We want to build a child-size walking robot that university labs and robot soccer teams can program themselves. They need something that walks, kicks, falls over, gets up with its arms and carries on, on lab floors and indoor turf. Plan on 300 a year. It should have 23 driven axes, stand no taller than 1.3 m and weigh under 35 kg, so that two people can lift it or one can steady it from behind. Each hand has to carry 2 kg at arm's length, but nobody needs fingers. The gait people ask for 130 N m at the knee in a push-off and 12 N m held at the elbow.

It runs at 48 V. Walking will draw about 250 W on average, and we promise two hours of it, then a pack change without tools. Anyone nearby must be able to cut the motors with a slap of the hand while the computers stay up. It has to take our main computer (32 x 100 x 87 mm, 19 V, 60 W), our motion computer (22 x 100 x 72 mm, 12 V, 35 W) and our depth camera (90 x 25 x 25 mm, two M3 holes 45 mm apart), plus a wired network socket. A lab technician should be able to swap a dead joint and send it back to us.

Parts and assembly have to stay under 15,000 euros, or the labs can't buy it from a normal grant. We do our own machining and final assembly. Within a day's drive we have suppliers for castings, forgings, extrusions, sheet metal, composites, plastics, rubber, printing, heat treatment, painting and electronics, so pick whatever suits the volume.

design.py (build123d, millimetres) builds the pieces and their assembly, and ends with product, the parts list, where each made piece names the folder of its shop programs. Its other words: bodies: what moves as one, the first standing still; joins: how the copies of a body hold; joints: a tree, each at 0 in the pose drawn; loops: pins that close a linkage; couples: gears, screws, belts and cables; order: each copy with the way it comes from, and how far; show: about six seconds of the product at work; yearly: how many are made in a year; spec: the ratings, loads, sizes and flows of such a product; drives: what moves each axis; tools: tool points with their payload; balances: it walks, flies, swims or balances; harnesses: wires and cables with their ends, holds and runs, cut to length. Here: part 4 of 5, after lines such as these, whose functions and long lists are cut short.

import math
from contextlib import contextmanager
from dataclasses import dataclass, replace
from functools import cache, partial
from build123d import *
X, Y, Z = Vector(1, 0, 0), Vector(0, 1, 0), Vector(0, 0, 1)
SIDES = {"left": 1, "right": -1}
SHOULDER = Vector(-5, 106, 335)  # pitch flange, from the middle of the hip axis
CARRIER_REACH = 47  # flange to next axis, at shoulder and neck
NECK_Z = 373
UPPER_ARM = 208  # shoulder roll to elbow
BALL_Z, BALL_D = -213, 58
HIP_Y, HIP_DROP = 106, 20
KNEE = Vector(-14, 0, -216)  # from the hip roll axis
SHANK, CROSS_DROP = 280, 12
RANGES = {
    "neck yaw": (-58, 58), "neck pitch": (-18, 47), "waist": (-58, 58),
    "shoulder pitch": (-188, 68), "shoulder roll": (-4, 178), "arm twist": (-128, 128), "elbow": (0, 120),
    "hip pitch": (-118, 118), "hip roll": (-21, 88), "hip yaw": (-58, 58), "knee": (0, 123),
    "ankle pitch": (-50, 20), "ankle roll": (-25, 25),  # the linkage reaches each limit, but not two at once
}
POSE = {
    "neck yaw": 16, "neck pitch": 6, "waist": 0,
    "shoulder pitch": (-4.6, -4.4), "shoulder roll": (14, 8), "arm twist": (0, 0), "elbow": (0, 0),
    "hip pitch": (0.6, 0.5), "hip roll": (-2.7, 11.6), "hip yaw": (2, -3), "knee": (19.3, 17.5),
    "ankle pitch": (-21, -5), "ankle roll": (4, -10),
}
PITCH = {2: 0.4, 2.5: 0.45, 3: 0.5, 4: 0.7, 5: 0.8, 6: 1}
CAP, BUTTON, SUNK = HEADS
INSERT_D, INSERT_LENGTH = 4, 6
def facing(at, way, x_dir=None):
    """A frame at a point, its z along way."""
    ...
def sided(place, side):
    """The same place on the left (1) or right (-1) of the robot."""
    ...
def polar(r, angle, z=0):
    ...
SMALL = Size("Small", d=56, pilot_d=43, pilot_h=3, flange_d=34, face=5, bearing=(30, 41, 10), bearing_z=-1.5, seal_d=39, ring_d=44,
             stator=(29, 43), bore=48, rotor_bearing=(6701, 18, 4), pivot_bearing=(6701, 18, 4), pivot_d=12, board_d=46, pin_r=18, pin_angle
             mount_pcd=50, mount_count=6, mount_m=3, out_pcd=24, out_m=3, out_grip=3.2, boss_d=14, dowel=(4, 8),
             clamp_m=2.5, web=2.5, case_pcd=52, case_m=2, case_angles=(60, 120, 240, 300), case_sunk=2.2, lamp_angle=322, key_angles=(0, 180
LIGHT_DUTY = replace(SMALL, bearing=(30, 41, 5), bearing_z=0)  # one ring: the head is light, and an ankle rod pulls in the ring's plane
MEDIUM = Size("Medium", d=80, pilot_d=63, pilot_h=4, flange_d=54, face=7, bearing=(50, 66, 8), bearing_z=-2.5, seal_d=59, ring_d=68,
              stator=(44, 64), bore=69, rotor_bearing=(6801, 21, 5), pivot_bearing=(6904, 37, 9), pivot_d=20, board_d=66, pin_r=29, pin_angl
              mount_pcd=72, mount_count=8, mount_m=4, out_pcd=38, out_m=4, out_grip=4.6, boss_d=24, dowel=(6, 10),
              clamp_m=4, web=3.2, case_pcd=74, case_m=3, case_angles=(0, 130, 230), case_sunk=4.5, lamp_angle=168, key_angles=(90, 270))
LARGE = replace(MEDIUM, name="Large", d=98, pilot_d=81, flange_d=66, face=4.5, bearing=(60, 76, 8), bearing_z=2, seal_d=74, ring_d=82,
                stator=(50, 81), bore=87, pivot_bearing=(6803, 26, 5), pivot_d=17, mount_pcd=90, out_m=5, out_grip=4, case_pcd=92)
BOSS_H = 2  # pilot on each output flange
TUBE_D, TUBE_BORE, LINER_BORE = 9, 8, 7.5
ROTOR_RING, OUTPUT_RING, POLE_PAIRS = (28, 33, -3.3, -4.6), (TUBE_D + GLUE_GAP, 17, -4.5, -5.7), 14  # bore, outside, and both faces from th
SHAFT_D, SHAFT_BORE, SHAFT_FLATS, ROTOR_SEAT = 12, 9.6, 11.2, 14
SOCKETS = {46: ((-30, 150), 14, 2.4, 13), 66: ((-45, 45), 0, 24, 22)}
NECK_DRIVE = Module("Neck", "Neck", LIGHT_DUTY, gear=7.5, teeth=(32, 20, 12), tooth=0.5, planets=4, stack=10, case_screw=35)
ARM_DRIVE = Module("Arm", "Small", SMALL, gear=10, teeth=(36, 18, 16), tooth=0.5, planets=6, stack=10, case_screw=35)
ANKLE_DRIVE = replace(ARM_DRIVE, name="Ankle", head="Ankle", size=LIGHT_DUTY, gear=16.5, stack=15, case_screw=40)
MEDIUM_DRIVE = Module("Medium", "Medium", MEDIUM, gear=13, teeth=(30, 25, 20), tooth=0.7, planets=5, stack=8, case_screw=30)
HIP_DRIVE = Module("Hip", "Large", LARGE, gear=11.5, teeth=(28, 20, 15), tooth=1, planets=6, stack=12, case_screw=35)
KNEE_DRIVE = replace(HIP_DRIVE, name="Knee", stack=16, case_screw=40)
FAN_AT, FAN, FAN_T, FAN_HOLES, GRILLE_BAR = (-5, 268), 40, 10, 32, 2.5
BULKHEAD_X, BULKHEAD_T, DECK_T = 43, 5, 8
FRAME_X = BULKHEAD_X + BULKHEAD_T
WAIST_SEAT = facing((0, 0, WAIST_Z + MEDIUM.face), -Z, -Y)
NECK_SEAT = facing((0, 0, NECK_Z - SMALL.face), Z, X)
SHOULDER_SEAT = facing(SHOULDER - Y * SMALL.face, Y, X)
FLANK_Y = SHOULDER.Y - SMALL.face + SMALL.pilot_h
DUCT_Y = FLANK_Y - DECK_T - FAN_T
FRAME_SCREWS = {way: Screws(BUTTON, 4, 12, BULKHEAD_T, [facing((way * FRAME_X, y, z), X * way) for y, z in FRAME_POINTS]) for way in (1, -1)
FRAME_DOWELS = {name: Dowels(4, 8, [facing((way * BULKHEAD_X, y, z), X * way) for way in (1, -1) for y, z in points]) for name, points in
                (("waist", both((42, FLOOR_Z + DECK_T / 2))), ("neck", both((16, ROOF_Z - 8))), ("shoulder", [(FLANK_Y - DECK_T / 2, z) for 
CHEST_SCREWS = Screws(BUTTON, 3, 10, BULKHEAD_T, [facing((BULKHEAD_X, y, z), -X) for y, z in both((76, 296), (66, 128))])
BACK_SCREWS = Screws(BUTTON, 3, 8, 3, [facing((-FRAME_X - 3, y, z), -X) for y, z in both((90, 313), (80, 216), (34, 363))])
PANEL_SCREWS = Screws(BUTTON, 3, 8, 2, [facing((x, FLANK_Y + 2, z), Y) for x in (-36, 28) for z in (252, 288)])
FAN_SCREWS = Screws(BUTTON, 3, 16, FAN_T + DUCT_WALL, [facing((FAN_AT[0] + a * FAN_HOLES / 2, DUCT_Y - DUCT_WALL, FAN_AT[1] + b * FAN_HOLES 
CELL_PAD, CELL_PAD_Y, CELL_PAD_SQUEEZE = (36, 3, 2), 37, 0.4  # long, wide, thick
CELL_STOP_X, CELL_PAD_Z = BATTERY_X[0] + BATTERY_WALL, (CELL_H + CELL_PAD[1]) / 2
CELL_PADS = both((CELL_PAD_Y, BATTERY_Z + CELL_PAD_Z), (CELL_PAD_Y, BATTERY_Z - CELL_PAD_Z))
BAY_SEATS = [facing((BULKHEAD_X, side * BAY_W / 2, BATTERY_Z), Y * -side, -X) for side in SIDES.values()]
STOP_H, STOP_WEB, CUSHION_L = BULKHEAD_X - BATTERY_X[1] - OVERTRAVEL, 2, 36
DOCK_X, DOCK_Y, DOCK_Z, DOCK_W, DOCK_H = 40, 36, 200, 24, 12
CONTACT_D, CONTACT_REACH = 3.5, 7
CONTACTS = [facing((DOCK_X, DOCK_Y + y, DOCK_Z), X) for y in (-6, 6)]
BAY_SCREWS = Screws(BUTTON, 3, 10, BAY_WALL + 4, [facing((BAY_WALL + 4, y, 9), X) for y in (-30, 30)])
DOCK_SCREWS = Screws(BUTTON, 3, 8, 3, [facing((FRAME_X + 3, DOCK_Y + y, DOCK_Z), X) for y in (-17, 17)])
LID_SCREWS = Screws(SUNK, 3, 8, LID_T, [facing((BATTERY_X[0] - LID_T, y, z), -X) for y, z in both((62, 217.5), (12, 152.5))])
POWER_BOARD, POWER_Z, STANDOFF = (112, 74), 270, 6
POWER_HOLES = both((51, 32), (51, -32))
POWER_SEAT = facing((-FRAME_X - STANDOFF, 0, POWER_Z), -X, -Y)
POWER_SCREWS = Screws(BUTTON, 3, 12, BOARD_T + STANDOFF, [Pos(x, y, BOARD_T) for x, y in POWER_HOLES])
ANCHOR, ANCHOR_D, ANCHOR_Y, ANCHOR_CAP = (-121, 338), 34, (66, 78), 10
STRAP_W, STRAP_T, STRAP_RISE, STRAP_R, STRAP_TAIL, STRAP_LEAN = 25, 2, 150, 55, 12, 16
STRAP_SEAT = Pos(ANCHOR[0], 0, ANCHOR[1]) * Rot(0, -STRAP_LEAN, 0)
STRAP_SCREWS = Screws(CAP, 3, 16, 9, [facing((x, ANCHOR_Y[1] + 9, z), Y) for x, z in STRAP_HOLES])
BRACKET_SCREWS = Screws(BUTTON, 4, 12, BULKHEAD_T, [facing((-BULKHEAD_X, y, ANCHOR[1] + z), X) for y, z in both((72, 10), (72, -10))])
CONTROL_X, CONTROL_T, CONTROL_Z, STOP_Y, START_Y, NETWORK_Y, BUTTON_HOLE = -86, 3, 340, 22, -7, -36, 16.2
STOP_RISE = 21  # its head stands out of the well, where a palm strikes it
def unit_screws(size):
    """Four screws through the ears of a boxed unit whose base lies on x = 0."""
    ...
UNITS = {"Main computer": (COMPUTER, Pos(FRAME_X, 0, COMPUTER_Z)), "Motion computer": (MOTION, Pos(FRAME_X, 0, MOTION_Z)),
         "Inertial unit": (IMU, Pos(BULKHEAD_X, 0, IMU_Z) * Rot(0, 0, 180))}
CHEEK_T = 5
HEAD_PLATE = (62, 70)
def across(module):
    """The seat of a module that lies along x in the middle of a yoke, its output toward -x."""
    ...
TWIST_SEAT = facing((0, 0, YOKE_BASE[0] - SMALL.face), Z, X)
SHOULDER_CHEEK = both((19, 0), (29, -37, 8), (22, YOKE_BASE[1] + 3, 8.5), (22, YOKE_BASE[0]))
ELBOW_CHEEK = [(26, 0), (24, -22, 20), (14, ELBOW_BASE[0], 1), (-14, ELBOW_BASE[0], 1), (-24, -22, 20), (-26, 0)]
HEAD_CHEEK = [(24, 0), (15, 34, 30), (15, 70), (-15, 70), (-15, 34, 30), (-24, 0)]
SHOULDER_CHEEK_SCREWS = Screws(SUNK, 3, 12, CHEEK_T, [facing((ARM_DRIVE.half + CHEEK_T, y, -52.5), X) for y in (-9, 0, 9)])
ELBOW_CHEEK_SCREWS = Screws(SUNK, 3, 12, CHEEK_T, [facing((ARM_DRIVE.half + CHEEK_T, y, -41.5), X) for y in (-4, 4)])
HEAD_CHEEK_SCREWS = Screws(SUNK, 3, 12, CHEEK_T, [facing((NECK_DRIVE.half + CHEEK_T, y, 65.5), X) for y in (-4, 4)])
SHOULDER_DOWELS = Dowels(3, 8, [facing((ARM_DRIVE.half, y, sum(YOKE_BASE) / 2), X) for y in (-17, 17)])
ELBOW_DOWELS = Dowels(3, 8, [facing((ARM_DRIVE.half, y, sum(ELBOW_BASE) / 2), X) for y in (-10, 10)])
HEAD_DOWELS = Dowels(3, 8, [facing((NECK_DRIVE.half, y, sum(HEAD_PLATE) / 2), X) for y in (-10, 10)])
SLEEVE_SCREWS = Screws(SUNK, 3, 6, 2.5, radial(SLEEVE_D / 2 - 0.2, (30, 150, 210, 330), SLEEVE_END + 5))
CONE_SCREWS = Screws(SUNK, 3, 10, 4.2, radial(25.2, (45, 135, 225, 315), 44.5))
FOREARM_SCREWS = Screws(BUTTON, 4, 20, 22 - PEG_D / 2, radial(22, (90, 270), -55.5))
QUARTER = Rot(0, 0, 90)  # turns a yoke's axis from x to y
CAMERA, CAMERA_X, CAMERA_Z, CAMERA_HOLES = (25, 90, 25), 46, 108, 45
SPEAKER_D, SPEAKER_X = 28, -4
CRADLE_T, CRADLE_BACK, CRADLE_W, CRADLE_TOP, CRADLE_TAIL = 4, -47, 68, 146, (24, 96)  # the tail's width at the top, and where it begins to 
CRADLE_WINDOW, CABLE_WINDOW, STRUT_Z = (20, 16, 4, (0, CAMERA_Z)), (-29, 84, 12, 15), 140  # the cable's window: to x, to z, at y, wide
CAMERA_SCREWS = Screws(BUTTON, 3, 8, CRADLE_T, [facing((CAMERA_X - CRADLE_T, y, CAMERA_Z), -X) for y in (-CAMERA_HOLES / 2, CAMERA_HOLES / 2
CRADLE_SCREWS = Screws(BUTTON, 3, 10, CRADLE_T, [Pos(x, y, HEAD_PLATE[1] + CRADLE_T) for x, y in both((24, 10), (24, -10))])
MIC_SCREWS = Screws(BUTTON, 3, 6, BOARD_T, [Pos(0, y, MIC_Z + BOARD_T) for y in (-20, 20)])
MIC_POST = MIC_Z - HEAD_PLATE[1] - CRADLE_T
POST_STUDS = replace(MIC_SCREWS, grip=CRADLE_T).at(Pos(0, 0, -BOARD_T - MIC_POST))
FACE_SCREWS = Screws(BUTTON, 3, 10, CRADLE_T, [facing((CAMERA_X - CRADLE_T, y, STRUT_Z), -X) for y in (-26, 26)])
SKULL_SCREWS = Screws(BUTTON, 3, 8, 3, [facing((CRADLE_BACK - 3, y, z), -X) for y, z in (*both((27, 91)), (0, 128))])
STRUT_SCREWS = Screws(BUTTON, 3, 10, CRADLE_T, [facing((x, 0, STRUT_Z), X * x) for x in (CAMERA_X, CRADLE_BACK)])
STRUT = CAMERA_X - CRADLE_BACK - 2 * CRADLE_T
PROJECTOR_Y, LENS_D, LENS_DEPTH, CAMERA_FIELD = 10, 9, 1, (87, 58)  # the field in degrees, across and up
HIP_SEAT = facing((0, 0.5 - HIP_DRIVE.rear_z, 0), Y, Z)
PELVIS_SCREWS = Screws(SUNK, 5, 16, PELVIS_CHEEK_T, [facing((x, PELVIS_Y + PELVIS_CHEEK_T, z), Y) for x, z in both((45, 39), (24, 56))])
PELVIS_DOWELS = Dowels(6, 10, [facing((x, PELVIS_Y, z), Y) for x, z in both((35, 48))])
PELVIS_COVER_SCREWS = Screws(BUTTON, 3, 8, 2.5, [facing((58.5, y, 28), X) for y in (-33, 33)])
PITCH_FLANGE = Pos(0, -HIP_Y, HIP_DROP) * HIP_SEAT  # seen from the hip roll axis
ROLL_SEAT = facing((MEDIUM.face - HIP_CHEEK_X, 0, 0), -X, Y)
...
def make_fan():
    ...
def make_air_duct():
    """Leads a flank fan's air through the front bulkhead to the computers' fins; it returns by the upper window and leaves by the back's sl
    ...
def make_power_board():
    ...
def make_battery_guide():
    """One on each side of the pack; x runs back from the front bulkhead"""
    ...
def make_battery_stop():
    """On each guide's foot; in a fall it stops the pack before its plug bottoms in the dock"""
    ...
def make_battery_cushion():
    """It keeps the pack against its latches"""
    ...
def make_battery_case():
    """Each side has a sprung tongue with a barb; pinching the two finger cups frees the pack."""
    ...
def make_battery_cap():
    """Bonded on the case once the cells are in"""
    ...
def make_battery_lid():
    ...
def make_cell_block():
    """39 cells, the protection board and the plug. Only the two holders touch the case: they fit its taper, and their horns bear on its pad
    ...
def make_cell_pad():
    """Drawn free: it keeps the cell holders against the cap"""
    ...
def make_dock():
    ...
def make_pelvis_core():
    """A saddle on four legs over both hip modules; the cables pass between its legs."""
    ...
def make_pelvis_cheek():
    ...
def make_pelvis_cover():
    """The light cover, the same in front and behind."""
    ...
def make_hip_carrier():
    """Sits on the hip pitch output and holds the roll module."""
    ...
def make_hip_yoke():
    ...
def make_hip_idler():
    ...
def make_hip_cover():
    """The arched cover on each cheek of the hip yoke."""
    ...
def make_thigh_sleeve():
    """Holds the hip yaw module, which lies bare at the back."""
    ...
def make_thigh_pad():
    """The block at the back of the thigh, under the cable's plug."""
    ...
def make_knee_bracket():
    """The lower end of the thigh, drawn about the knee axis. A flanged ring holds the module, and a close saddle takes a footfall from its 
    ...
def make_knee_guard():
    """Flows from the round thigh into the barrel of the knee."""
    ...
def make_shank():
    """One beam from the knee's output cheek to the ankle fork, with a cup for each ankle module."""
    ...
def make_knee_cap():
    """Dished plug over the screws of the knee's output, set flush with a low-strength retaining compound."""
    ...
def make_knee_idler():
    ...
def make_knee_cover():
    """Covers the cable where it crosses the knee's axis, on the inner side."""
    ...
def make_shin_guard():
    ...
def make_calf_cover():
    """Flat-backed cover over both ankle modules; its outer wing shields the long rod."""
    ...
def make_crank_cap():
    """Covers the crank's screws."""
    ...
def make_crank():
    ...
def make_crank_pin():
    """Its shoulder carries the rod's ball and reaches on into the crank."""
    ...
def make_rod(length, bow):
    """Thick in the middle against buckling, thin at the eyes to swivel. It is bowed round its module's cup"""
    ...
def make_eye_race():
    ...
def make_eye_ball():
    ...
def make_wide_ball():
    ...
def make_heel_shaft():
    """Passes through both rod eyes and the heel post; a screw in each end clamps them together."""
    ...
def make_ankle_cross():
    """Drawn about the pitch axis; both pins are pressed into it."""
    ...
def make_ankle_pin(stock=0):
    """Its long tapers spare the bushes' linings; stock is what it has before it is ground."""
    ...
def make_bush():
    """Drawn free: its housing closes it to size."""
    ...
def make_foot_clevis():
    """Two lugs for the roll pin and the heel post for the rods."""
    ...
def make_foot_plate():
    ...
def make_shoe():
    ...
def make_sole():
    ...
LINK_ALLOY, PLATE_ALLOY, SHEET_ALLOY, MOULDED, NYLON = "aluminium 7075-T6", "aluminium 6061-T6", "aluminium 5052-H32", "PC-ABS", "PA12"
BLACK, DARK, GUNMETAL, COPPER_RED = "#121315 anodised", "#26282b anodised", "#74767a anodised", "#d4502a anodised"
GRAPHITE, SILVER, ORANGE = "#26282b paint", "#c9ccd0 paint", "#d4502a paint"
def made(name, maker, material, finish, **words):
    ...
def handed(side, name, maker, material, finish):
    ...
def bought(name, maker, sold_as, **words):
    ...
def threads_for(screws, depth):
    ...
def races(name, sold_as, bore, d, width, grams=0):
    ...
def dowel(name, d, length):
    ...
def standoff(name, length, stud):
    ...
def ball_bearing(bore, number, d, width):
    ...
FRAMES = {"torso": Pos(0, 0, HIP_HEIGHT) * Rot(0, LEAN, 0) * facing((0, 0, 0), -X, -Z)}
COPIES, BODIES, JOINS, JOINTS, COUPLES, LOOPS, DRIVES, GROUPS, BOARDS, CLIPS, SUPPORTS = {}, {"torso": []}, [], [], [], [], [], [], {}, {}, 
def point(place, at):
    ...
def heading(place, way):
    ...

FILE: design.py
@dataclass
class Spot:
    """A frame on a body, in left-hand terms."""
    body: str
    side: int = 1
    local: Location = Location()

    def __mul__(self, place):
        return Spot(self.body, self.side, self.local * place)

    place = property(lambda spot: FRAMES[spot.body] * sided(spot.local, spot.side))
    alike = property(lambda spot: Spot(spot.body, 1, sided(spot.local, spot.side)))  # in the terms of a piece that is the same on both sides

    def at(self, x, y, z):
        return point(self.place, (x, self.side * y, z))

    def way(self, v):
        return self.at(*v) - self.place.position


def hinge(axis_name, parent, link, origin, axis, side=0):
    prefix = {0: "", 1: "left ", -1: "right "}[side]
    angle = POSE[axis_name][side < 0] if side else POSE[axis_name]
    child = Spot(parent.body, side or 1) * Pos(origin) * Location((0, 0, 0), axis, angle)
    FRAMES[prefix + link] = child.place
    JOINTS.append({"name": prefix + axis_name, "type": "hinge", "on": parent.body, "moves": prefix + link, "at": child.place.position, "axis": child.way(axis) * child.side,
                   "range": [end - angle for end in RANGES[axis_name]]})
    return Spot(prefix + link, side or 1)


class Bench:
    """A sub-assembly: its copies in the order in which they go together."""

    def __init__(self, name):
        self.name, self.steps = name, []

    def step(self, names, way=None, travel=60, **words):
        self.steps.append({"put": names, **({"from": way, "travel": travel} if way and self.steps else {}), **words})

    def put(self, piece, spot, way=None, travel=60, join=None, path=None):
        name = copy_of(piece, spot)
        self.step([name], way and spot.way(way), travel, **({"path": [spot.way(move) for move in path]} if path else {}))
        if join:
            JOINS.append([name, *join])
        return name

    def screw(self, screws, spot):
        kind = {CAP: "Cap screw", BUTTON: "Button screw", SUNK: "Countersunk screw"}[screws.standard]
        size = f"M{screws.d}x{screws.length}"
        piece = bought(f"{kind} {size}", partial(make_screw, screws.standard, screws.d, screws.length), f"{screws.standard} {size}", finish="blackened steel")
        ways = {}
        for place in screws.seats:
            ways.setdefault(tuple(round(v, 6) for v in (spot * place).way(Z)), []).append(copy_of(piece, spot * place))
        for way, names in ways.items():
            self.step(names, way, screws.length + 6)

    def dowels(self, dowels, spot, host):
        piece = dowel(f"Dowel {dowels.d}x{dowels.length}", dowels.d, dowels.length)
        for place in dowels.seats:
            self.put(piece, spot * place * Pos(0, 0, -dowels.length / 2), Z, 10, join=(host, "press"))

    def inserts(self, screws, spot, host):
        piece = bought("Insert M3", partial(make_ring, 3, INSERT_D, -INSERT_LENGTH, 0), f"INSERT M3x{INSERT_LENGTH}")
        names = [copy_of(piece, spot * place * Pos(0, 0, -screws.grip)) for place in screws.seats]
        self.step(names, (spot * screws.seats[0]).way(Z), 10)
        JOINS.extend([name, host, "press"] for name in names)  # knurled, and melted in with a hot tip

    def take(self, other, way=None, travel=80):
        GROUPS.append({"group": other.name, "steps": other.steps})
        self.step(["@" + other.name], way, travel)


def copy_of(piece, spot, body=None):
    COPIES.setdefault(piece, []).append(spot.place)
    name = f"{piece}-{len(COPIES[piece])}"
    BODIES.setdefault(body or spot.body, []).append(name)
    return name


def fit_clip(name, spot, bore, word="", bench=None, screw=CLIP_SCREW):
    """A P-clip with its screw; the wiring finds it under CLIPS."""
    spot, bench = spot * CLIP_SEATS[name], bench or robot
    clip = bench.put(bought(f"P-clip {bore}", partial(make_clip, bore), f"nylon P-clip {bore} mm", material="PA6", finish="black plastic", grams=0.4), spot, Z, 20)
    if screw.grip > CLIP_SCREW.grip:
        bench.put(bought("Washer M3", partial(make_ring, *WASHER[:2], 0, WASHER[2]), "ISO7089 M3", finish="blackened steel"), spot * CLIP_SCREW.seats[0], Z, 10)
    bench.screw(screw, spot)
    CLIPS[f"{word} {name}".strip()] = {"by": clip, "at": spot.at(CLIP_REACH, 0, bore / 2 + CLIP_T), "along": spot.way(Y)}

def fit_tie(bench, name, host, spot, bundle):
    """A mount for a cable tie; the wiring finds it under CLIPS."""
    mount = bench.put(bought("Tie mount", make_tie_mount, "self-adhesive cable tie mount 10x10", material="PA6", finish="black plastic", grams=0.2), spot, Z, 10, join=(host, "glue"))
    CLIPS[name] = {"tie": mount, "at": spot.at(0, 0, TIE_MOUNT_H + bundle / 2), "along": spot.way(Y)}


def facing_socket(joint, way):
    """The one of a drive board's two sockets that opens most nearly this way: its reference and its angle on the board."""
    _, place, size = BOARDS[joint]
    return max(zip(("J1", "J2"), SOCKETS[size.board_d][0]), key=lambda entry: heading(place, polar(1, entry[1])).dot(way))


def with_inserts(piece, spot, *screws):
    """A moulding with its brass inserts, as a sub-assembly."""
    bench = Bench(f"{piece} {len(COPIES.get(piece, [])) + 1} with inserts")
    bench.host = bench.put(piece, spot)
    for each in screws:
        bench.inserts(each, spot, bench.host)
    return bench


RATINGS = {"Neck": (3, 7, 720), "Arm": (12, 36, 1080), "Ankle": (24, 75, 720), "Medium": (30, 65, 625), "Hip": (45, 95, 715), "Knee": (60, 130, 670)}  # the controller's limit and the peak in N m, deg/s
GRAMS = {"Neck": (64, 40, 60), "Arm": (64, 40, 88), "Ankle": (92, 54, 136), "Medium": (114, 56, 260), "Hip": (280, 108, 330), "Knee": (362, 130, 330)}  # stator, rotor, reducer
ROLLER_GRAMS = {"Light": 21, "Small": 42, "Medium": 80, "Large": 90}
CABLED_AXLES = ("neck yaw", "shoulder pitch", "arm twist")
SPARE_SOCKETS = [("ankle roll",), ("waist", "neck pitch", "elbow")]  # the last modules of the branches, whose first or second socket stays free
FLIP = Rot(180, 0, 0)


def joint_module(joint, module, case, output, pivot=False, turns=None, shares=None):
    """Builds one module from its parts. case and output are its frame on the two links; turns is the hinge at its flange, if that isn't the joint itself."""
    s, bench, rotor = module.size, Bench(f"{joint} module"), f"{joint} rotor"
    stator_g, rotor_g, reducer_g = GRAMS[module.name]
    width, steel = s.rotor_bearing[2], dict(material="alloy steel 42CrMo4", finish="steel")
    motor = f"frameless outer-rotor servo motor {module.motor} 48 V with thermistor"
    reducer = f"hollow Wolfrom planetary reducer set {s.ring_d}x{module.gear} mm {module.ratio}:1"
    output_name = "Light" if s is LIGHT_DUTY else s.name
    board_size = "Small" if s.d == SMALL.d else "Large"
    board_name = joint.capitalize() if module is KNEE_DRIVE else board_size
    inner, outer = ball_bearing(SHAFT_D, *s.rotor_bearing)
    kind = "pivot" if pivot else "axle" if joint.endswith(CABLED_AXLES) else "rear"

    gear_case = bench.put(made(f"{module.head} gear case", partial(make_gear_case, module), PLATE_ALLOY, BLACK), case)
    rollers = races(f"{output_name} output bearing", "crossed roller bearing {}x{}x{}".format(*s.bearing) + (", a matched pair" if s is SMALL else ""), *s.bearing, grams=ROLLER_GRAMS[output_name])
    pair = [copy_of(rollers[0], output * Pos(0, 0, s.gear_z)), copy_of(rollers[1], case * Pos(0, 0, s.gear_z))]
    bench.step(pair, case.way(-Z), 30)
    bench.put(bought(f"{module.head} ring gear", partial(make_ring_gear, module), reducer, grams=round(0.34 * reducer_g), **steel),
              case, -Z, 30, join=(gear_case, "glue"))  # held against the crossed rollers while the retaining compound of both cures
    flange = bench.put(made(f"{output_name} output flange", partial(make_output_flange, s), LINK_ALLOY, BLACK), output, Z, 20, join=(pair[0], "press"))
    output_ring = bench.put(bought(f"{module.head} output ring", partial(make_output_ring, module), reducer, grams=round(0.6 * reducer_g), threads=threads_for(s.clamp, s.web), **steel),
                            output, -Z, 30, join=(flange, "glue"))  # its pins are set with high-strength retaining compound, which cures under the clamp screws
    bench.screw(s.clamp, output)
    bench.put(bought(f"{s.name} shaft seal", partial(make_seal, s), f"rotary shaft seal {s.flange_d}x{s.seal_d} FKM, made to size",
                     material="rubber FKM", finish="#d98a5f rubber", grams=3), case, Z, 20, join=(gear_case, "press"))
    dowels = [copy_of(dowel("Dowel {}x{}".format(*s.dowel), *s.dowel), output * hole * Pos(0, 0, s.dowel_z)) for hole in s.dowels]
    bench.step(dowels, output.way(Z), 15)
    JOINS.extend([pin, flange, "press"] for pin in dowels)
    if module is ANKLE_DRIVE:
        bench.dowels(CALF_DOWELS, case, gear_case)

    unit = Bench(f"{joint} motor")
    motor_case = unit.put(made(f"{module.name} motor case", partial(make_motor_case, module), PLATE_ALLOY, BLACK), case)
    front = [copy_of(inner, case * Pos(0, 0, module.gear_z - 1 - width), rotor), copy_of(outer, case * Pos(0, 0, module.gear_z - 1 - width))]
    unit.step(front, case.way(-Z), 30)
    spindle = Bench(f"{joint} spindle")
    shaft = copy_of(made(f"{module.name} rotor shaft", partial(make_rotor_shaft, module), "alloy steel 42CrMo4", "steel"), case, rotor)
    magnets = copy_of(bought(f"Magnet rotor {module.motor}", partial(make_magnet_rotor, module), motor, grams=rotor_g, **steel), case * Pos(0, 0, module.stator_z), rotor)
    spindle.step([shaft])
    spindle.step([magnets], case.way(-Z), 30)
    unit.take(spindle, case.way(-Z), 50)
    rear = [copy_of(inner, case * Pos(0, 0, module.floating_z), rotor), copy_of(outer, case * Pos(0, 0, module.floating_z))]
    unit.step(rear, case.way(-Z), 20)
    unit.put(bought(f"Wave washer {s.rotor_bearing[1]}", partial(make_wave_washer, s), f"bearing preload wave washer {s.rotor_bearing[1]} mm, 15 N",
                    material="spring steel", finish="steel", grams=0.1, flexible=True), case * Pos(0, 0, module.plate_z - 1), -Z, 20)
    windings = Bench(f"{joint} windings")
    plate = windings.put(made(f"{s.name} end plate", partial(make_end_plate, s), PLATE_ALLOY, BLACK), case * Pos(0, 0, module.plate_z))
    stator = windings.put(bought(f"Stator {module.motor}", partial(make_stator, module), motor, material="electrical steel M270-35A", finish="copper", grams=stator_g),
                          case * Pos(0, 0, module.stator_z), Z, 30, join=(plate, "glue"))
    unit.take(windings, case.way(-Z), 30)
    encoder = dict(material="bonded neodymium magnet", finish="dark grey plastic")
    fast = copy_of(bought("Rotor encoder ring", make_rotor_encoder_ring, f"encoder ring magnet {ROTOR_RING[1]} mm, {2 * POLE_PAIRS} poles on its face, on a hub", grams=4, **encoder), case * Pos(0, 0, module.plate_z), rotor)
    unit.step([fast], case.way(-Z), 20)
    sun = copy_of(bought(f"{module.head} sun", partial(make_sun, module), reducer, **steel), case, rotor)  # solid steel: it weighs what its size gives
    unit.step([sun], case.way(Z), 25)
    bench.take(unit, case.way(-Z), 40)

    tube = bench.put(made(f"{module.name} encoder tube", partial(make_encoder_tube, module), "stainless steel 304", "steel"), output, -Z, 70, join=(flange, "glue"))
    bench.put(bought("Output encoder ring", partial(make_ring, *OUTPUT_RING), f"encoder ring magnet {OUTPUT_RING[1]} mm, diametral, 0.8 T", grams=1, **encoder),
              output * Pos(0, 0, module.plate_z), -Z, 20, join=(tube, "glue"))
    if kind == "axle":
        bench.put(bought(f"{module.name} cable grommet", partial(make_liner, module), f"flared nylon grommet sleeve {TUBE_BORE} mm, cut to length", material="PA6", finish="white plastic", grams=0.4),
                  output, Z, 70, join=(tube, "glue"))
    else:
        bench.put(bought("Axle plug", make_axle_plug, f"flush push-in hole plug {TUBE_BORE} mm", material="LDPE", finish="black plastic", grams=0.1),
                  output * Pos(0, 0, s.face + BOSS_H), Z, 10, join=(flange, "press"))
    board_spot = case * Pos(0, 0, module.board_z) * FLIP
    board = bench.put(made(f"{board_name} drive board", partial(make_drive_board, s), "FR4", "#14421f plastic"), board_spot, Z, 20, join=(stator, "solder"))
    rim = case * Pos(0, 0, module.cover_z) * FLIP
    for angle, last in zip(SOCKETS[s.board_d][0], SPARE_SOCKETS):
        blind = joint.endswith(last)
        boot = made(f"{board_size} {'blind' if blind else 'socket'} boot", partial(make_socket_boot, s, blind), "silicone", "black rubber")
        bench.put(boot, rim.alike * Rot(0, 0, angle), Z, 20, join=(board, "glue"))
    lid = Bench(f"{joint} cover with bearing") if pivot else bench
    cover = lid.put(made(f"{s.name} {kind} cover", partial(make_module_cover, s, kind), PLATE_ALLOY, BLACK), rim, Z, 20)
    if pivot:  # the yoke's support bearing is pressed on by its inner ring while the bare cover lies on the anvil
        journal = case * Pos(0, 0, module.pivot_z - s.pivot_bearing[2])
        support = [copy_of(race, journal, link.body) for race, link in zip(ball_bearing(s.pivot_d, *s.pivot_bearing), (case, output))]
        lid.step(support, case.way(-Z), 15)
        JOINS.append([support[0], cover, "press"])
        SUPPORTS[output.body] = support[1]
        bench.take(lid, rim.way(Z), 20)
    bench.screw(module.case, case)
    lamp = polar(1, case.side * s.lamp_angle)
    bench.put(bought(f"{s.name} light pipe", partial(make_light_pipe, s), "ribbed press-in light pipe 3.2 mm, cut to length", material="PC", finish="green clear"),
              rim * facing(lamp * (s.d / 2) + Z * 3, lamp, Z), Z, 25, join=(cover, "press"))

    JOINS.extend([[pair[1], gear_case, "glue"], [front[1], motor_case, "glue"], [front[0], shaft, "press"], [rear[0], shaft, "press"],
                  [magnets, shaft, "glue"], [fast, shaft, "glue"], [sun, shaft, "press"],
                  [board, plate, "glue"]])  # its rim is bedded on the ledge in heat-conducting silicone
    JOINTS.append({"name": rotor, "type": "hinge", "on": case.body, "moves": rotor, "at": case.at(0, 0, module.stator_z), "axis": case.way(Z)})
    driven = next(j for j in JOINTS if j["name"] == (turns or joint))
    sense = round(driven["axis"].dot(case.way(Z))) * (1 if driven["on"] == case.body else -1)
    COUPLES.append({"follows": rotor, "drive": driven["name"], "ratio": sense * module.ratio, "between": [sun, output_ring], "unit": True})
    DRIVES.append({"joint": joint, "by": [stator, magnets], **dict(zip(("rated", "peak", "speed"), RATINGS[module.name])), "brake": False, **({"with": shares} if shares else {})})
    BOARDS[joint] = (board, board_spot.place, s)
    if kind == "axle":  # it keeps the axle's twist off the plug
        fit_clip("axle", rim.alike, AXLE_BUNDLE, joint, bench)
    return bench


def mounted_module(joint, module, case, output, holder, spot, screws=None, **words):
    """A module screwed into the piece that holds it, as a sub-assembly."""
    bench = Bench(f"{joint} unit")
    bench.holder = bench.put(holder, spot)
    bench.take(joint_module(joint, module, case, output, **words), case.way(-Z))
    bench.screw(screws or module.size.mount, case)
    return bench


def close_yoke(bench, case, cheek, spot, screws, dowels, yoke):
    """The idler cheek slips onto the yoke's dowels and over the module's support bearing, whose retaining compound cures where it has settled."""
    bench.dowels(dowels, spot, f"{yoke}-{len(COPIES[yoke])}")
    name = copy_of(cheek, spot)
    bench.step([name], case.way(-Z), 15)
    JOINS.append([SUPPORTS[spot.body], name, "glue"])
    bench.screw(screws, spot)
    return name


robot, torso = Bench("robot"), Spot("torso")
CARRIER_FLANGE = facing((0, 0, CARRIER_REACH + SMALL.face), -Z, -X)
pelvis = hinge("waist", torso, "pelvis", (0, 0, 0), Z)
neck = hinge("neck yaw", torso, "neck", (0, 0, NECK_Z), Z)
head = hinge("neck pitch", neck, "head", (0, 0, CARRIER_REACH), Y)
neck_carrier = neck * Pos(0, 0, CARRIER_REACH) * QUARTER * FLIP
shoulders = {side: hinge("shoulder pitch", torso, "shoulder", SHOULDER, Y, side) for side in SIDES.values()}
hips = {side: hinge("hip pitch", pelvis, "hip", (0, HIP_Y, 0), Y, side) for side in SIDES.values()}
ON_SHOULDER = Pos(0, CARRIER_REACH, 0) * Rot(90, 0, 0)


def build_torso():
    robot.put(made("Front bulkhead", make_front_bulkhead, PLATE_ALLOY, "aluminium"), torso)
    units = {"Main computer": ("AI computer 200 TOPS with fan-cooled heat sink and Wi-Fi, 19 V 60 W", 880, 10), "Motion computer": ("motion computer with fan-cooled heat sink and six CAN ports, 12 V 35 W", 480, 6),
             "Inertial unit": ("nine-axis inertial unit 5 V", 15, 0)}
    for name, (size, place) in UNITS.items():
        sold_as, grams, fins = units[name]
        robot.put(bought(name, partial(make_boxed_unit, name, fins), sold_as, material="aluminium", finish="dark grey paint", grams=grams), torso * place, X)
        robot.screw(unit_screws(size), torso * place)
    unit = mounted_module("waist", MEDIUM_DRIVE, torso * WAIST_SEAT, pelvis * WAIST_SEAT, made("Waist deck", make_waist_deck, PLATE_ALLOY, BLACK), torso)
    unit.dowels(FRAME_DOWELS["waist"], torso, unit.holder)
    robot.take(unit, torso.way(-X))
    unit = mounted_module("neck yaw", NECK_DRIVE, torso * NECK_SEAT, neck_carrier * CARRIER_FLANGE, made("Neck deck", make_neck_deck, PLATE_ALLOY, BLACK), torso)
    unit.dowels(FRAME_DOWELS["neck"], torso, unit.holder)
    robot.take(unit, torso.way(-X))
    for word, side in SIDES.items():
        flank = Spot("torso", side)
        unit = mounted_module(f"{word} shoulder pitch", ARM_DRIVE, flank * SHOULDER_SEAT, shoulders[side] * ON_SHOULDER * CARRIER_FLANGE,
                              handed(side, "shoulder plate", make_shoulder_plate, PLATE_ALLOY, BLACK), flank)
        unit.dowels(FRAME_DOWELS["shoulder"], flank, unit.holder)
        unit.put(bought("Fan", make_fan, "fan 40x40x10 12 V 2 W", material="PBT-GF30", finish="black plastic", grams=16), flank * facing((FAN_AT[0], FLANK_Y - DECK_T, FAN_AT[1]), -Y), Z)
        unit.put(made("Air duct", make_air_duct, NYLON, "black plastic"), torso * Pos(0, 0, FAN_AT[1]) * Rot(90 - 90 * side, 0, 0) * Pos(0, 0, -FAN_AT[1]), -Y)
        unit.screw(FAN_SCREWS, flank)
        robot.take(unit, torso.way(-X))
    robot.screw(FRAME_SCREWS[1], torso)
    for place in BAY_SEATS:
        robot.put(made("Battery guide", make_battery_guide, SHEET_ALLOY, "aluminium"), torso * place, X, 100)
        stop = robot.put(made("Battery stop", make_battery_stop, NYLON, "black plastic"), torso * place, X, 30)
        robot.screw(BAY_SCREWS, torso * place)
        robot.put(bought("Battery cushion", make_battery_cushion, f"self-adhesive foam strip 8x10x{CUSHION_L}", material="foam", finish="black rubber"), torso * place, X, 30, join=(stop, "glue"))
    dock = "self-aligning battery socket 60 V 60 A"
    contact = bought("Dock contact", partial(make_ring, 0, CONTACT_D, -CONTACT_REACH, CONTACT_REACH), dock, material="brass C360", finish="brass", grams=1)
    housing = copy_of(bought("Battery dock", make_dock, dock, material="PA6-GF30 V0", finish="black plastic", grams=16), torso)
    robot.step([housing, *[copy_of(contact, torso * place) for place in CONTACTS]], torso.way(X), 30)
    robot.screw(DOCK_SCREWS, torso)

    back = Bench("rear frame")
    bracket = back.put(made("Handle bracket", make_handle_bracket, PLATE_ALLOY, "aluminium"), torso)
    for name, y, thread, head_d, height, sold_as, finish in (("Stop button", STOP_Y, 16, 20, STOP_RISE, "emergency stop button 16 mm, two normally closed contacts, 60 V 1 A", "#c8202a plastic"),
                                                            ("Power button", START_Y, 16, 14, 5, "latching push button 16 mm, 60 V 1 A", "#2f8a3c plastic"),
                                                            ("Network socket", NETWORK_Y, 20, 21, 5, "RJ45 panel socket M20 with lead", "black plastic")):
        spot = torso * facing((CONTROL_X, y, CONTROL_Z), -X, Z)
        screwed = {"d": thread, "pitch": 1, "from": [0, 0, 0]}
        back.put(bought(name, partial(make_panel_part, thread, head_d, height, thread == 20), sold_as, material="PA6", finish=finish, grams=14,
                        threads=[{"male": True, "to": [0, 0, -10], **screwed}]), spot, Z, 40)
        back.put(bought(f"Panel nut M{thread}", partial(make_nut, thread, thread + 3, 3), f"panel nut M{thread}x1", material="brass C360", finish="steel", grams=3,
                        threads=[{"male": False, "to": [0, 0, 3], **screwed}]), spot * Pos(0, 0, -CONTROL_T - 3), -Z, 30)
    back.put(made("Rear bulkhead", make_rear_bulkhead, PLATE_ALLOY, "aluminium"), torso, X)
    back.screw(BRACKET_SCREWS, torso)
    robot.take(back, torso.way(-X))
    robot.screw(FRAME_SCREWS[-1], torso)
    spacer = bought("Board spacer", partial(make_ring, 3.2, 6, -STANDOFF, 0), "nylon spacer 3.2x6x6", material="PA6", finish="white plastic", grams=0.2)
    robot.step([copy_of(spacer, torso * POWER_SEAT * Pos(x, y)) for x, y in POWER_HOLES], torso.way(-X))
    robot.put(made("Power board", make_power_board, "FR4", "#14421f plastic"), torso * POWER_SEAT, Z)
    robot.screw(POWER_SCREWS, torso * POWER_SEAT)
    for name, (host, place, bundle) in TIE_SEATS.items():
        fit_tie(robot, name, host, torso * place, bundle)
    fit_clip("neck", torso, 3)
    for word, side in SIDES.items():
        for name in ("flank", "belly"):
            fit_clip(name, Spot("torso", side), LEG_BUNDLE, word)


def fit_side_panels():
    for side in SIDES.values():
        flank = Spot("torso", side)
        robot.put(handed(side, "side panel", make_side_panel, MOULDED, SILVER), flank, Y)
        robot.screw(PANEL_SCREWS, flank)


def close_torso():
    robot.take(with_inserts(made("Chest cover", make_chest_cover, MOULDED, SILVER), torso, CHEST_SCREWS), torso.way(X), 110)
    robot.screw(CHEST_SCREWS, torso)
    robot.put(made("Back cover", make_back_cover, MOULDED, SILVER), torso, -X, 140)
    robot.screw(BACK_SCREWS, torso)
    robot.put(made("Handle strap", make_strap, "fabric", "black fabric"), torso * STRAP_SEAT, -X)
    for turn in (0, 180):
        end = torso * STRAP_SEAT * Rot(0, 0, turn)
        robot.put(made("Strap cap", make_strap_cap, PLATE_ALLOY, "aluminium"), end * facing((0, ANCHOR_Y[1] + STRAP_T, 0), Y), Z, 30)
        robot.screw(STRAP_SCREWS, end)


def fit_battery():
    pack = with_inserts(made("Battery case", make_battery_case, MOULDED + " V0", "black plastic"), torso, LID_SCREWS)
    strip = bought("Cell pad", make_cell_pad, "self-adhesive rubber strip {}x{}x{}, 40 Shore A".format(*CELL_PAD), material="rubber EPDM", finish="black rubber")
    for y, z in CELL_PADS:
        pack.put(strip, torso * Pos(CELL_STOP_X, y, z), X, 150, join=(pack.host, "glue"))
    pack.put(bought("Cell block", make_cell_block, "lithium-ion battery 13S3P 48 V 10.5 Ah 30 A with protection board, fuse and thermistor", material="steel", finish="#3a6ea8 plastic", grams=2350), torso, X, 150)
    pack.put(made("Battery cap", make_battery_cap, "PC V0", "black plastic"), torso, X, 30, join=(pack.host, "glue"))
    pack.put(made("Battery lid", make_battery_lid, MOULDED + " V0", GRAPHITE), torso, -X, 30)
    pack.screw(LID_SCREWS, torso)
    robot.take(pack, torso.way(-X), 150)
    JOINS.extend([pack.host, f"Battery guide-{k}", "snap"] for k in (1, 2))


def build_head():
    case, yoke = neck_carrier * across(NECK_DRIVE), head * QUARTER
    robot.put(made("Neck carrier", partial(make_carrier, NECK_DRIVE), LINK_ALLOY, DARK), neck_carrier, -Z)
    robot.screw(SMALL.output, neck_carrier * CARRIER_FLANGE)
    fit_clip("carrier", neck_carrier, AXLE_BUNDLE, "neck")
    robot.take(joint_module("neck pitch", NECK_DRIVE, case, yoke * across(NECK_DRIVE), pivot=True), case.way(-Z))
    robot.screw(SMALL.mount, case)
    robot.put(made("Head yoke", make_head_yoke, LINK_ALLOY, DARK), yoke, -X)
    robot.screw(SMALL.output, yoke * across(NECK_DRIVE))
    close_yoke(robot, case, made("Head idler", partial(make_idler_cheek, NECK_DRIVE, HEAD_CHEEK, HEAD_CHEEK_SCREWS, HEAD_DOWELS), LINK_ALLOY, DARK), yoke,
               HEAD_CHEEK_SCREWS, HEAD_DOWELS, "Head yoke")
    fit_clip("head", head, 3)
    senses = Bench("senses")
    cradle = senses.put(made("Head cradle", make_head_cradle, SHEET_ALLOY, "aluminium"), head)
    camera = senses.put(bought("Depth camera", make_camera, "stereo depth camera USB 5 V 3 W", material="aluminium", finish="aluminium", grams=72, threads=threads_for(CAMERA_SCREWS, 5)), head, X)
    senses.screw(CAMERA_SCREWS, head)
    hood = made("Projector hood", make_projector_hood, NYLON, "black plastic")
    senses.put(hood, head * facing((CAMERA_X + CAMERA[0], PROJECTOR_Y, CAMERA_Z), X, Y), Z, 20, join=(camera, "glue"))
    senses.put(bought("Speaker", make_speaker, "speaker 28 mm 4 ohm 2 W", material="steel", finish="black plastic", grams=12), head * Pos(SPEAKER_X, 0, HEAD_PLATE[1] + CRADLE_T), Z, join=(cradle, "glue"))
    robot.take(senses, head.way(Z))
    robot.screw(CRADLE_SCREWS, head)
    for place in POST_STUDS.seats:
        robot.put(standoff("Standoff", MIC_POST, stud=True), head * place, Z, 20)
    robot.put(bought("Microphone array", make_microphone_array, "six-microphone array with USB hub and amplifier 5 V", material="FR4", finish="#14421f plastic", grams=22), head, Z)
    robot.screw(MIC_SCREWS, head)
    robot.put(standoff("Head strut", STRUT, stud=False), head * facing((CRADLE_BACK + CRADLE_T, 0, STRUT_Z), X, Z), X, 20)
    robot.screw(STRUT_SCREWS, head)
    face = with_inserts(made("Face shell", make_face_shell, MOULDED, "#34383e paint"), head, FACE_SCREWS)
    face.put(made("Visor", make_visor, "PC", "smoked clear"), head, X, join=(face.host, "glue"))
    for side in SIDES.values():
        face.put(handed(side, "ear ring", make_ear_ring, NYLON, ORANGE), Spot("head", side), Y, 20, join=(face.host, "glue"))
    robot.take(face, head.way(X), 100)
    robot.screw(FACE_SCREWS, head)
    robot.put(made("Skull shell", make_skull_shell, MOULDED, "#34383e paint"), head, -X)
    robot.screw(SKULL_SCREWS, head)


def build_arm(word, side):
    carrier = shoulders[side] * ON_SHOULDER
    yoke = hinge("shoulder roll", shoulders[side], "shoulder yoke", (0, CARRIER_REACH, 0), X, side)
    upper = hinge("arm twist", yoke, "upper arm", (0, 0, 0), Z, side)
    forearm = hinge("elbow", upper, "forearm", (0, 0, -UPPER_ARM), -Y, side) * QUARTER
    lying, elbow = across(ARM_DRIVE), upper * Pos(0, 0, -UPPER_ARM) * QUARTER

    hand = Bench(f"{word} hand")
    peg = hand.put(made("Elbow yoke", make_elbow_yoke, LINK_ALLOY, DARK), forearm)
    spine = hand.put(made("Forearm spine", make_forearm_spine, PLATE_ALLOY, "aluminium"), forearm, -Z, 40, join=(peg, "glue"))
    shells = [hand.put(made("Forearm shell", make_forearm_shell, "PA6-GF30", "#1c1d20 plastic"), forearm * Rot(0, 0, turn), Y * side, 40) for turn in (0, 180)]
    hand.screw(FOREARM_SCREWS, forearm)
    ball = hand.put(made("Hand ball", make_hand_ball, "rubber NR", "black rubber"), forearm, -Z, 70)
    JOINS.extend([ball, piece, "glue"] for piece in (spine, *shells))
    lower = mounted_module(f"{word} elbow", ARM_DRIVE, elbow * lying, forearm * lying, made("Elbow carrier", make_elbow_carrier, LINK_ALLOY, DARK), elbow, pivot=True)
    lower.take(hand, forearm.way(-X))
    lower.screw(SMALL.output, forearm * lying)

    arm = mounted_module(f"{word} arm twist", ARM_DRIVE, upper * TWIST_SEAT, yoke * TWIST_SEAT, made("Arm sleeve", make_arm_sleeve, LINK_ALLOY, DARK), upper)
    arm.put(made("Shoulder yoke", make_shoulder_yoke, LINK_ALLOY, DARK), yoke, Z)
    arm.screw(SMALL.output, yoke * TWIST_SEAT)
    fit_clip("shoulder", yoke.alike, ARM_BUNDLE, word, arm)

    robot.put(made("Shoulder carrier", partial(make_carrier, ARM_DRIVE), LINK_ALLOY, DARK), carrier, -Z)
    robot.screw(SMALL.output, carrier * CARRIER_FLANGE)
    fit_clip("carrier", carrier.alike, AXLE_BUNDLE, word)
    robot.take(joint_module(f"{word} shoulder roll", ARM_DRIVE, carrier * lying, yoke * lying, pivot=True), carrier.way(X))
    robot.screw(SMALL.mount, carrier * lying)
    robot.take(arm, yoke.way(-X))
    robot.screw(SMALL.output, yoke * lying)
    close_yoke(robot, carrier * lying, made("Shoulder idler", partial(make_idler_cheek, ARM_DRIVE, SHOULDER_CHEEK, SHOULDER_CHEEK_SCREWS, SHOULDER_DOWELS), LINK_ALLOY, DARK), yoke,
               SHOULDER_CHEEK_SCREWS, SHOULDER_DOWELS, "Shoulder yoke")
    robot.put(made("Arm cone", make_arm_cone, LINK_ALLOY, DARK), upper, -Z)
    robot.screw(SLEEVE_SCREWS, upper)
    robot.take(lower, upper.way(-Z), 30)
    robot.screw(CONE_SCREWS, elbow)
    idler = close_yoke(robot, elbow * lying, made("Elbow idler", partial(make_idler_cheek, ARM_DRIVE, ELBOW_CHEEK, ELBOW_CHEEK_SCREWS, ELBOW_DOWELS), LINK_ALLOY, DARK), forearm,
                       ELBOW_CHEEK_SCREWS, ELBOW_DOWELS, "Elbow yoke")
    robot.put(made("Elbow cap", make_elbow_cap, SHEET_ALLOY, DARK), forearm * facing((ARM_DRIVE.half + CHEEK_T, 0, 0), X), Z, 20, join=(idler, "glue"))
    TOOLS.append({"on": ball, "at": forearm.at(0, 0, BALL_Z), "payload_kg": 2})


def build_pelvis():
    core = robot.put(made("Pelvis core", make_pelvis_core, LINK_ALLOY, BLACK), pelvis, -Z)
    robot.screw(MEDIUM.output, pelvis * WAIST_SEAT)
    for word, side in SIDES.items():
        half = pelvis * Rot(0, 0, 90 - 90 * side)
        robot.dowels(PELVIS_DOWELS, half, core)
        robot.take(mounted_module(f"{word} hip pitch", HIP_DRIVE, half * HIP_SEAT, hips[side] * Pos(0, -HIP_Y, 0) * HIP_SEAT, made("Pelvis cheek", make_pelvis_cheek, LINK_ALLOY, BLACK), half), half.way(Y))
        robot.screw(PELVIS_SCREWS, half)
        for clip in ("groin", "pelvis"):
            fit_clip(clip, Spot("pelvis", side), LEG_BUNDLE, word)


def crank_angle(hub, heel, length):
    """Where a crank stands, in degrees above forward, so that its rod reaches the heel."""
    gap = heel - hub
    reach = math.hypot(gap.X, gap.Z)
    return math.degrees(math.atan2(gap.Z, gap.X) + math.acos((reach ** 2 + CRANK ** 2 + gap.Y ** 2 - length ** 2) / (2 * reach * CRANK)))


def build_foot(word, cross, foot):
    bench = Bench(f"{word} foot")
    clevis = bench.put(made("Foot clevis", make_foot_clevis, LINK_ALLOY, DARK), foot)
    for way in (1, -1):
        bench.put(BUSH, foot * facing((way * LUG_X[0], 0, 0), X * -way, Z), path=[(0, 0, 10), (30, 0, 0)], join=(clevis, "press"))
    block = copy_of(made("Ankle cross", make_ankle_cross, "alloy steel 42CrMo4", "blackened steel"), cross)
    bench.step([block], foot.way(Z))
    bench.put(ANKLE_PIN, cross * facing((0, 0, -CROSS_DROP), X), Z, join=(block, "press"))
    plate = bench.put(made("Foot plate", make_foot_plate, LINK_ALLOY, BLACK), foot, -Z)
    bench.screw(CLEVIS_SCREWS, foot)
    bench.take(with_inserts(made("Shoe", make_shoe, MOULDED, GRAPHITE), foot, SHOE_SCREWS), foot.way(Z))
    bench.screw(SHOE_SCREWS, foot)
    bench.put(made("Sole", make_sole, "rubber NR", "black rubber"), foot, -Z, join=(plate, "glue"))
    return bench, block

def build_shank(word, side, shank):
    cross = hinge("ankle pitch", shank, "ankle cross", (0, 0, -SHANK), Y, side)
    foot = hinge("ankle roll", cross, "foot", (0, 0, -CROSS_DROP), X, side)
    bench = Bench(f"{word} lower leg")
    beam = bench.put(handed(side, "shank", make_shank, LINK_ALLOY, DARK), shank)
    for way in (1, -1):
        bench.put(BUSH, shank * facing((0, way * FORK_GAP / 2, -SHANK), Y * -way, -Z), path=[(0, 0, 10), (30, 0, 0)], join=(beam, "press"))
    bench.put(made("Shin guard", make_shin_guard, MOULDED, GRAPHITE), shank, X)
    bench.screw(SHIN_SCREWS, shank)
    shod, block = build_foot(word, cross, foot)
    bench.take(shod, cross.way(-Z), 40)
    bench.put(ANKLE_PIN, cross * facing((0, 0, 0), Y), Z * -side, join=(block, "press"))
    axes, linkages = (f"{word} ankle pitch", f"{word} ankle roll"), []
    for k, (level, way) in enumerate((("upper", 1), ("lower", -1))):
        case, crank_name, rod_name, length = shank * CALF_SEATS[k], f"{word} {level} crank", f"{word} {level} rod", ROD_LENGTHS[k]
        heel = foot * facing((HEEL.X, way * HEEL.Y, HEEL.Z), Y * way)
        eye_z = SMALL.face - BALL_W / 2
        angle = crank_angle(point(CALF_SEATS[k], (0, 0, eye_z)), sided(shank.place.inverse() * heel.place, side).position, length)
        FRAMES[crank_name] = (shank * facing(CALF_SEATS[k].position, Y * way, X.rotate(Axis.Y, -angle))).place
        crank = Spot(crank_name)
        pin = crank * Pos(CRANK, 0, eye_z)
        along = (heel.place.position - pin.place.position).normalized()
        FRAMES[rod_name] = facing(pin.place.position, (case.way(Z) - along * along.dot(case.way(Z))) * side, along)
        rod = Spot(rod_name)
        JOINTS.append({"name": crank_name, "type": "hinge", "on": shank.body, "moves": crank_name, "at": case.place.position, "axis": case.way(Z)})
        JOINTS.append({"name": rod_name, "type": "ball", "on": crank_name, "moves": rod_name, "at": pin.place.position, "axis": case.way(Z)})
        LOOPS.append({"type": "ball", "between": [rod_name, foot.body], "at": heel.place.position, "axis": heel.way(Z)})

        bench.take(joint_module(axes[k], ANKLE_DRIVE, case * Rot(0, 0, 0 if k else LAMP_TURN[word]), crank, turns=crank_name, shares=axes[1 - k]), case.way(-Z))
        bench.screw(SMALL.mount, case)
        link = Bench(f"{rod_name} with crank")
        bar = link.put(made(f"{('Long', 'Short')[k]} ankle rod", partial(make_rod, length, ROD_BOWS[k]), LINK_ALLOY, COPPER_RED), rod)
        for eye, make_ball, kind, spot, x in (("Rod", make_eye_ball, "GE6-FW 6x16x9", pin, 0), ("Heel", make_wide_ball, "6x16x16, high misalignment", heel, length)):
            sold = dict(sold_as=f"PTFE-lined spherical plain bearing {kind}", material="bearing steel 100Cr6", finish="steel", grams=3.5)
            pair = [copy_of(bought(f"{eye} eye race", make_eye_race, **sold), rod * Pos(x, 0)), copy_of(bought(f"{eye} eye ball", make_ball, **sold), spot)]
            link.step(pair, rod.way(Z), 20)
            JOINS.append([pair[0], bar, "glue"])
        lever = link.put(made("Ankle crank", make_crank, LINK_ALLOY, DARK), crank, Z)
        link.put(bought("Crank pin", make_crank_pin, "low-head shoulder screw 6x11, M5, class 12.9", material="alloy steel 42CrMo4", finish="steel", grams=5,
                        threads=[{"male": True, "d": CRANK_PIN.d, "pitch": PITCH[CRANK_PIN.d], "from": [0, 0, -CRANK_PIN.grip], "to": [0, 0, -CRANK_PIN.length]}]), crank * CRANK_PIN.seats[0], Z, 25)
        linkages.append((link, crank, lever))
    for link, crank, lever in reversed(linkages):
        bench.take(link, crank.way(Z), 30)
        bench.screw(SMALL.output, crank)
        bench.put(made("Crank cap", make_crank_cap, SHEET_ALLOY, DARK), crank * Pos(0, 0, SMALL.face + CRANK_T), Z, 20, join=(lever, "glue"))
    bench.put(made("Heel shaft", make_heel_shaft, "alloy steel 42CrMo4", "steel"), foot * HEEL_AXIS, Z, 80)
    bench.screw(HEEL_SCREWS, foot * HEEL_AXIS)
    return bench


def build_leg(word, side):
    carrier = hips[side] * Pos(0, 0, -HIP_DROP)
    yoke = hinge("hip roll", hips[side], "hip yoke", (0, 0, -HIP_DROP), X, side)
    JOINTS[-1]["after"] = {f"{word} shoulder roll": 60}  # the arm lies beside the thigh
    thigh = hinge("hip yaw", yoke, "thigh", (0, 0, 0), Z, side)
    shank = hinge("knee", thigh, "shank", KNEE, Y, side)
    knee, roll_flange, yaw_flange = thigh * Pos(KNEE), yoke * facing(ROLL_SEAT.position, -X, Z), yoke * YAW_FLANGE

    robot.put(handed(side, "hip carrier", make_hip_carrier, LINK_ALLOY, GUNMETAL), carrier, Y)
    robot.screw(LARGE.output, carrier * PITCH_FLANGE)
    robot.take(joint_module(f"{word} hip roll", MEDIUM_DRIVE, carrier * ROLL_SEAT, roll_flange, pivot=True), carrier.way(X))
    robot.screw(MEDIUM.mount, carrier * ROLL_SEAT)
    for clip in ("hip", "lug"):
        fit_clip(clip, carrier, LEG_BUNDLE, word)
    upper = mounted_module(f"{word} hip yaw", MEDIUM_DRIVE, thigh * YAW_SEAT, yaw_flange, made("Thigh sleeve", make_thigh_sleeve, LINK_ALLOY, DARK), thigh)
    upper.put(made("Hip yoke", make_hip_yoke, LINK_ALLOY, DARK), yoke, Z)
    upper.screw(MEDIUM.output, yaw_flange)
    robot.take(upper, yoke.way(-X))
    robot.screw(MEDIUM.output, roll_flange)
    close_yoke(robot, carrier * ROLL_SEAT, made("Hip idler", make_hip_idler, LINK_ALLOY, DARK), yoke, HIP_CHEEK_SCREWS, HIP_DOWELS, "Hip yoke")
    fit_clip("yoke", yoke, LEG_BUNDLE, word)
    fit_clip("thigh", thigh, LEG_BUNDLE, word, screw=THIGH_CLIP_SCREW)
    robot.take(mounted_module(f"{word} knee", KNEE_DRIVE, knee * KNEE_SEAT, shank * KNEE_SEAT, handed(side, "knee bracket", make_knee_bracket, LINK_ALLOY, DARK), knee, KNEE_MOUNT, pivot=True), thigh.way(-Z))
    robot.screw(THIGH_SCREWS, thigh)
    robot.take(build_shank(word, side, shank), shank.way(Y))
    robot.screw(LARGE.output, shank * KNEE_SEAT)
    robot.put(made("Knee cap", make_knee_cap, PLATE_ALLOY, BLACK), shank * facing((0, KNEE_CHEEK_Y[1], 0), Y), Z, 20, join=(f"{word.capitalize()} shank-1", "glue"))
    close_yoke(robot, knee * KNEE_SEAT, handed(side, "knee idler", make_knee_idler, LINK_ALLOY, DARK), shank, KNEE_IDLER_SCREWS, KNEE_DOWELS, f"{word.capitalize()} shank")
    fit_clip("knee", shank, ANKLE_BUNDLE, word)
    for piece, spot, way, screws in ((made("Hip cover", make_hip_cover, MOULDED, GRAPHITE), yoke, X, HIP_COVER_SCREWS), ("Hip cover", yoke * Rot(0, 0, 180), X, HIP_COVER_SCREWS),
                                     (made("Thigh pad", make_thigh_pad, NYLON, GRAPHITE), thigh, -X, THIGH_PAD_SCREWS),
                                     (made("Knee guard", make_knee_guard, MOULDED, GRAPHITE), knee, X, KNEE_GUARD_SCREWS),
                                     (handed(side, "knee cover", make_knee_cover, NYLON, GRAPHITE), shank, -Y, KNEE_COVER_SCREWS),
                                     (handed(side, "calf cover", make_calf_cover, NYLON, GRAPHITE), shank, -X, CALF_SCREWS)):
        robot.put(piece, spot, way)
        robot.screw(screws, spot)


TOOLS = []
BUSH = bought("Ankle bush", make_bush, "flanged plain bearing 8x10x7.5, PTFE-lined", material="phosphor bronze", finish="bronze", grams=2)
ANKLE_PIN = made("Ankle pin", make_ankle_pin, "alloy steel 42CrMo4", "steel")
build_torso()
build_pelvis()
build_head()
fit_side_panels()
for word, side in SIDES.items():
    build_leg(word, side)
    build_arm(word, side)
close_torso()
for turn in (0, 180):
    robot.put(made("Pelvis cover", make_pelvis_cover, MOULDED, SILVER), pelvis * Rot(0, 0, turn), X, 70)
    robot.screw(PELVIS_COVER_SCREWS, pelvis * Rot(0, 0, turn))
fit_battery()


# ================================================================ wiring
# PACK, 39 to 55 V, 27 A: battery, dock lead (silicone AWG12, good for 38 A), main fuse on the power board.
# MOTOR: from PACK through two switches in series, each held on by a closed contact of its own in the stop button; both start softly. Six fused branches, each with
#   its own CAN pair, run from drive board to drive board: each leg (hip pitch, roll, yaw, knee; then, behind a fuse on the knee's board, two ankle modules), each arm
#   (pitch, roll, twist, elbow), waist, neck (yaw, pitch). Each drive reports what it draws, and the motion computer scales the torques so that every branch, and their
#   sum with the computers, stays within DUTY. The limits are currents, so a run-down pack gives less power and no more heat; a cell gives 9 A, and 12 A in a push-off.
#   Each stator's pins are soldered into its drive board, which also reads both encoder rings. Each CAN pair ends in 120 ohms on the power board, and again on the
#   branch's last board, whose solder jumper is closed and whose second socket is shut. No joint has a brake, so the stop button lets the robot fall.
# +19V and +12V, 5 A each: converters on the power board, started by the power button. +19V: main computer and head, 3.6 A. +12V: motion computer and, behind 1 A, the fans, 3.3 A.
# 5 V: the main computer's USB port feeds the microphone array, its speaker and the camera; the motion computer feeds the inertial unit.
DUTY = {"pack": (27, 36), "leg": (12, 24), "ankles": (6, 16), "arm": (4, 8), "waist": (4, 8), "neck": (1, 2)}  # A: r.m.s. without end, and for 0.3 s
FUSES = {"pack": 35, "leg": 15, "ankles": 8, "arm": 5, "waist": 5, "neck": 3}  # A, slow; they bear 0.8 of this without end, and twice it for a second
HARNESSES = []
BUS = ("+48V", "GND", "CANH", "CANL")
# Supply pair and CAN pair, each twisted, of fine strands in PTFE: AWG22 bears 6.6 A, AWG20 8.8 A, AWG16 15.6 A.
# Through a hollow axle the four wires lie loose, so that each twists alone, which AWG22 bears to 3000 degrees a metre. The clips at both ends are closed with the joint at
# mid-range, so the 65 mm in an arm's axle take 128 degrees each way: 1970 a metre.
FINE, LIGHT, MIDDLE, HEAVY = ("AWG22", "AWG26"), ("AWG20", "AWG26"), ("AWG20", "AWG22"), ("AWG16", "AWG22")


def socket(joint, spot, toward, **words):
    return {"board": BOARDS[joint][0], "ref": facing_socket(joint, spot.way(toward))[0], **words}


def into_axle(joint, spot):
    """From a small module's front plug round to the clip on its cover."""
    place = BOARDS[joint][1] * Rot(0, 0, facing_socket(joint, spot.way(X))[1])
    return [32, point(place, (18, 13, 6)), point(place, (21, 5, 14)), CLIPS[f"{joint} axle"]]


def outlet(ref):
    return {"board": "Power board-1", "ref": ref, "keyed": "label on the lead"}


def terminal(copy, by, spot, **words):
    return {"on": copy, "by": by, "at": spot.at(0, 0, 0), "out": spot.way(Z), "row": spot.way(X), **words}


def port(unit, name):
    plug, place = PORTS[unit][name]
    return terminal(f"{unit}-1", plug, (torso * UNITS[unit][1] if unit in UNITS else head) * place)


def harness(name, after, first, second, way, cover=None, bared=False, **conductors):
    """One run between two ends; way lists its free lengths, the points it is led along and its holds. bared: the cover ends in the first hold."""
    holds = {f"hold {k}": step for k, step in enumerate(way) if isinstance(step, dict)}
    via = ["a", *(f"hold {k}" if isinstance(step, dict) else step for k, step in enumerate(way)), "b"]
    end = via.index(next(iter(holds)) if bared else "b")
    runs = [{"via": via[:end + 1], "cover": cover} if cover else via, *([via[end:]] if bared else [])]
    HARNESSES.append({"name": name, "after": after, "ends": {"a": first, "b": second}, "holds": holds, "runs": runs, **conductors})


def pin_to_pin(nets, gauges, colours, amps, kind="silicone"):
    return [[net, f"a.{pin}", f"b.{pin}", f"{gauge} {kind} {colour}", load] for pin, (net, gauge, colour, load) in enumerate(zip(nets, gauges, colours, amps), 1)]


def bus(name, after, first, second, way, gauges, limb, branch=None, cover="twisted", fused=False, bared=False):
    """Supply and CAN to a drive board, from the board before it or from a branch of the power board. Where they rub or lie open, a braid goes over the twisted pairs."""
    nets = (f"{branch}_48V>+48V", "GND", f"{branch}_H>CANH", f"{branch}_L>CANL") if branch else ("FUSED>+48V", *BUS[1:]) if fused else BUS
    amps = DUTY[limb][0]
    harness(name, after, first, second, way, cover, bared, wires=pin_to_pin(nets, [gauges[0]] * 2 + [gauges[1]] * 2, ("brown", "black", "grey", "black"), (amps, amps, 0.05, 0.05), "PTFE flex"))


def two_wires(name, first, second, way, nets, gauge, amps, after="Power board-1"):
    harness(name, after, first, second, way, wires=pin_to_pin(nets, [gauge] * 2, ("red", "black"), [amps] * 2))


def wire_torso():
    at, step = torso.at, "Power board-1"
    dock = terminal("Battery dock-1", "lead", torso * facing((FRAME_X + 10, DOCK_Y, DOCK_Z), X, Y), pitch=7)
    harness("Battery lead", step, outlet("J1"), dock, [95, at(-45, 82, 264), at(-33, 70, 240), CLIPS["battery"], 120, at(46, 69, 238), at(70, 55, 220)],
            wires=pin_to_pin(("GND", "PACK"), ["AWG12"] * 2, ("black", "red"), [DUTY["pack"][0]] * 2))
    two_wires("Main computer supply", outlet("J8"), port("Main computer", "supply"), [140, at(-46, -19, 321), at(-20, -22, 300)], ("+19V", "GND"), "AWG20", 3.6)
    two_wires("Motion computer supply", outlet("J9"), port("Motion computer", "supply"),
              [122, at(-45, 72, 287), at(-31, 82, 243), CLIPS["supply flank"], 85, at(44, 80, 237), CLIPS["supply"], 60], ("+12V", "GND"), "AWG22", 2.9)
    pairs = [f"{limb}_{line}" for limb in ("LEG_L", "LEG_R", "WAIST", "ARM_L", "ARM_R", "NECK") for line in "HL"]
    harness("CAN trunk", step, outlet("J14"), port("Motion computer", "CAN"), [122, at(-45, -72, 284), at(-31, -78, 243), CLIPS["CAN flank"], 85, at(44, -80, 237), CLIPS["CAN"], 65], "twisted",
            wires=pin_to_pin(pairs, ["AWG28"] * 12, ("grey", "black") * 6, [0.05] * 12))
    harness("Inertial lead", step, port("Inertial unit", "data"), port("Motion computer", "inertial"), [90, at(38.5, -20, 232), at(45, -33, 208)], "twisted",
            wires=pin_to_pin(("+5V", "GND", "IMU_A", "IMU_B"), ["AWG28"] * 4, ("red", "black", "white", "blue"), [0.1] * 4))
    harness("Computer link", step, port("Main computer", "link"), port("Motion computer", "link"), [45], "twisted",
            wires=pin_to_pin([f"LAN_{pair}{pole}" for pair in "ABCD" for pole in "PN"], ["AWG28"] * 8, ("orange", "white", "green", "white", "blue", "white", "brown", "white"), [0.05] * 8))
    rear = [torso * facing((CONTROL_X + 20, y, CONTROL_Z), X, Y) for y in (NETWORK_Y, STOP_Y, START_Y)]
    harness("Service lead", step, terminal("Network socket-1", "lead", rear[0]), port("Main computer", "service"), [115], cables=[{"kind": "Cat6", "d": 3.8, "from": "a", "to": "b"}])
    harness("Stop loop", step, outlet("J12"), terminal("Stop button-1", "solder", rear[1], pitch=3), [36],
            wires=pin_to_pin(("HOLD", "LOOP", "LOOP", "RUN"), ["AWG26"] * 4, ("yellow", "yellow", "white", "white"), [0.01] * 4))
    two_wires("Start loop", outlet("J13"), terminal("Power button-1", "solder", rear[2], pitch=5), [36], ("KEY", "ON"), "AWG26", 0.01)
    for k, (word, side) in enumerate(SIDES.items()):
        flank = Spot("torso", side)
        fan = terminal(f"Fan-{k + 1}", "lead", flank * facing((FAN_AT[0] - FAN / 2, DUCT_Y + 2, FAN_AT[1] + 10), -X, Z))
        two_wires(f"{word} fan lead", outlet(f"J{10 + k}"), fan, [90, flank.at(-46, 44, 317), flank.at(-36, 62, 300)], ("FANS", "GND"), "AWG26", 0.17)
    bus("Waist feed", step, outlet("J4"), socket("waist", torso, -X), [105, at(-45, -76, 262), CLIPS["waist"], 105, at(-36, -62, 135)], MIDDLE, "waist", "WAIST")
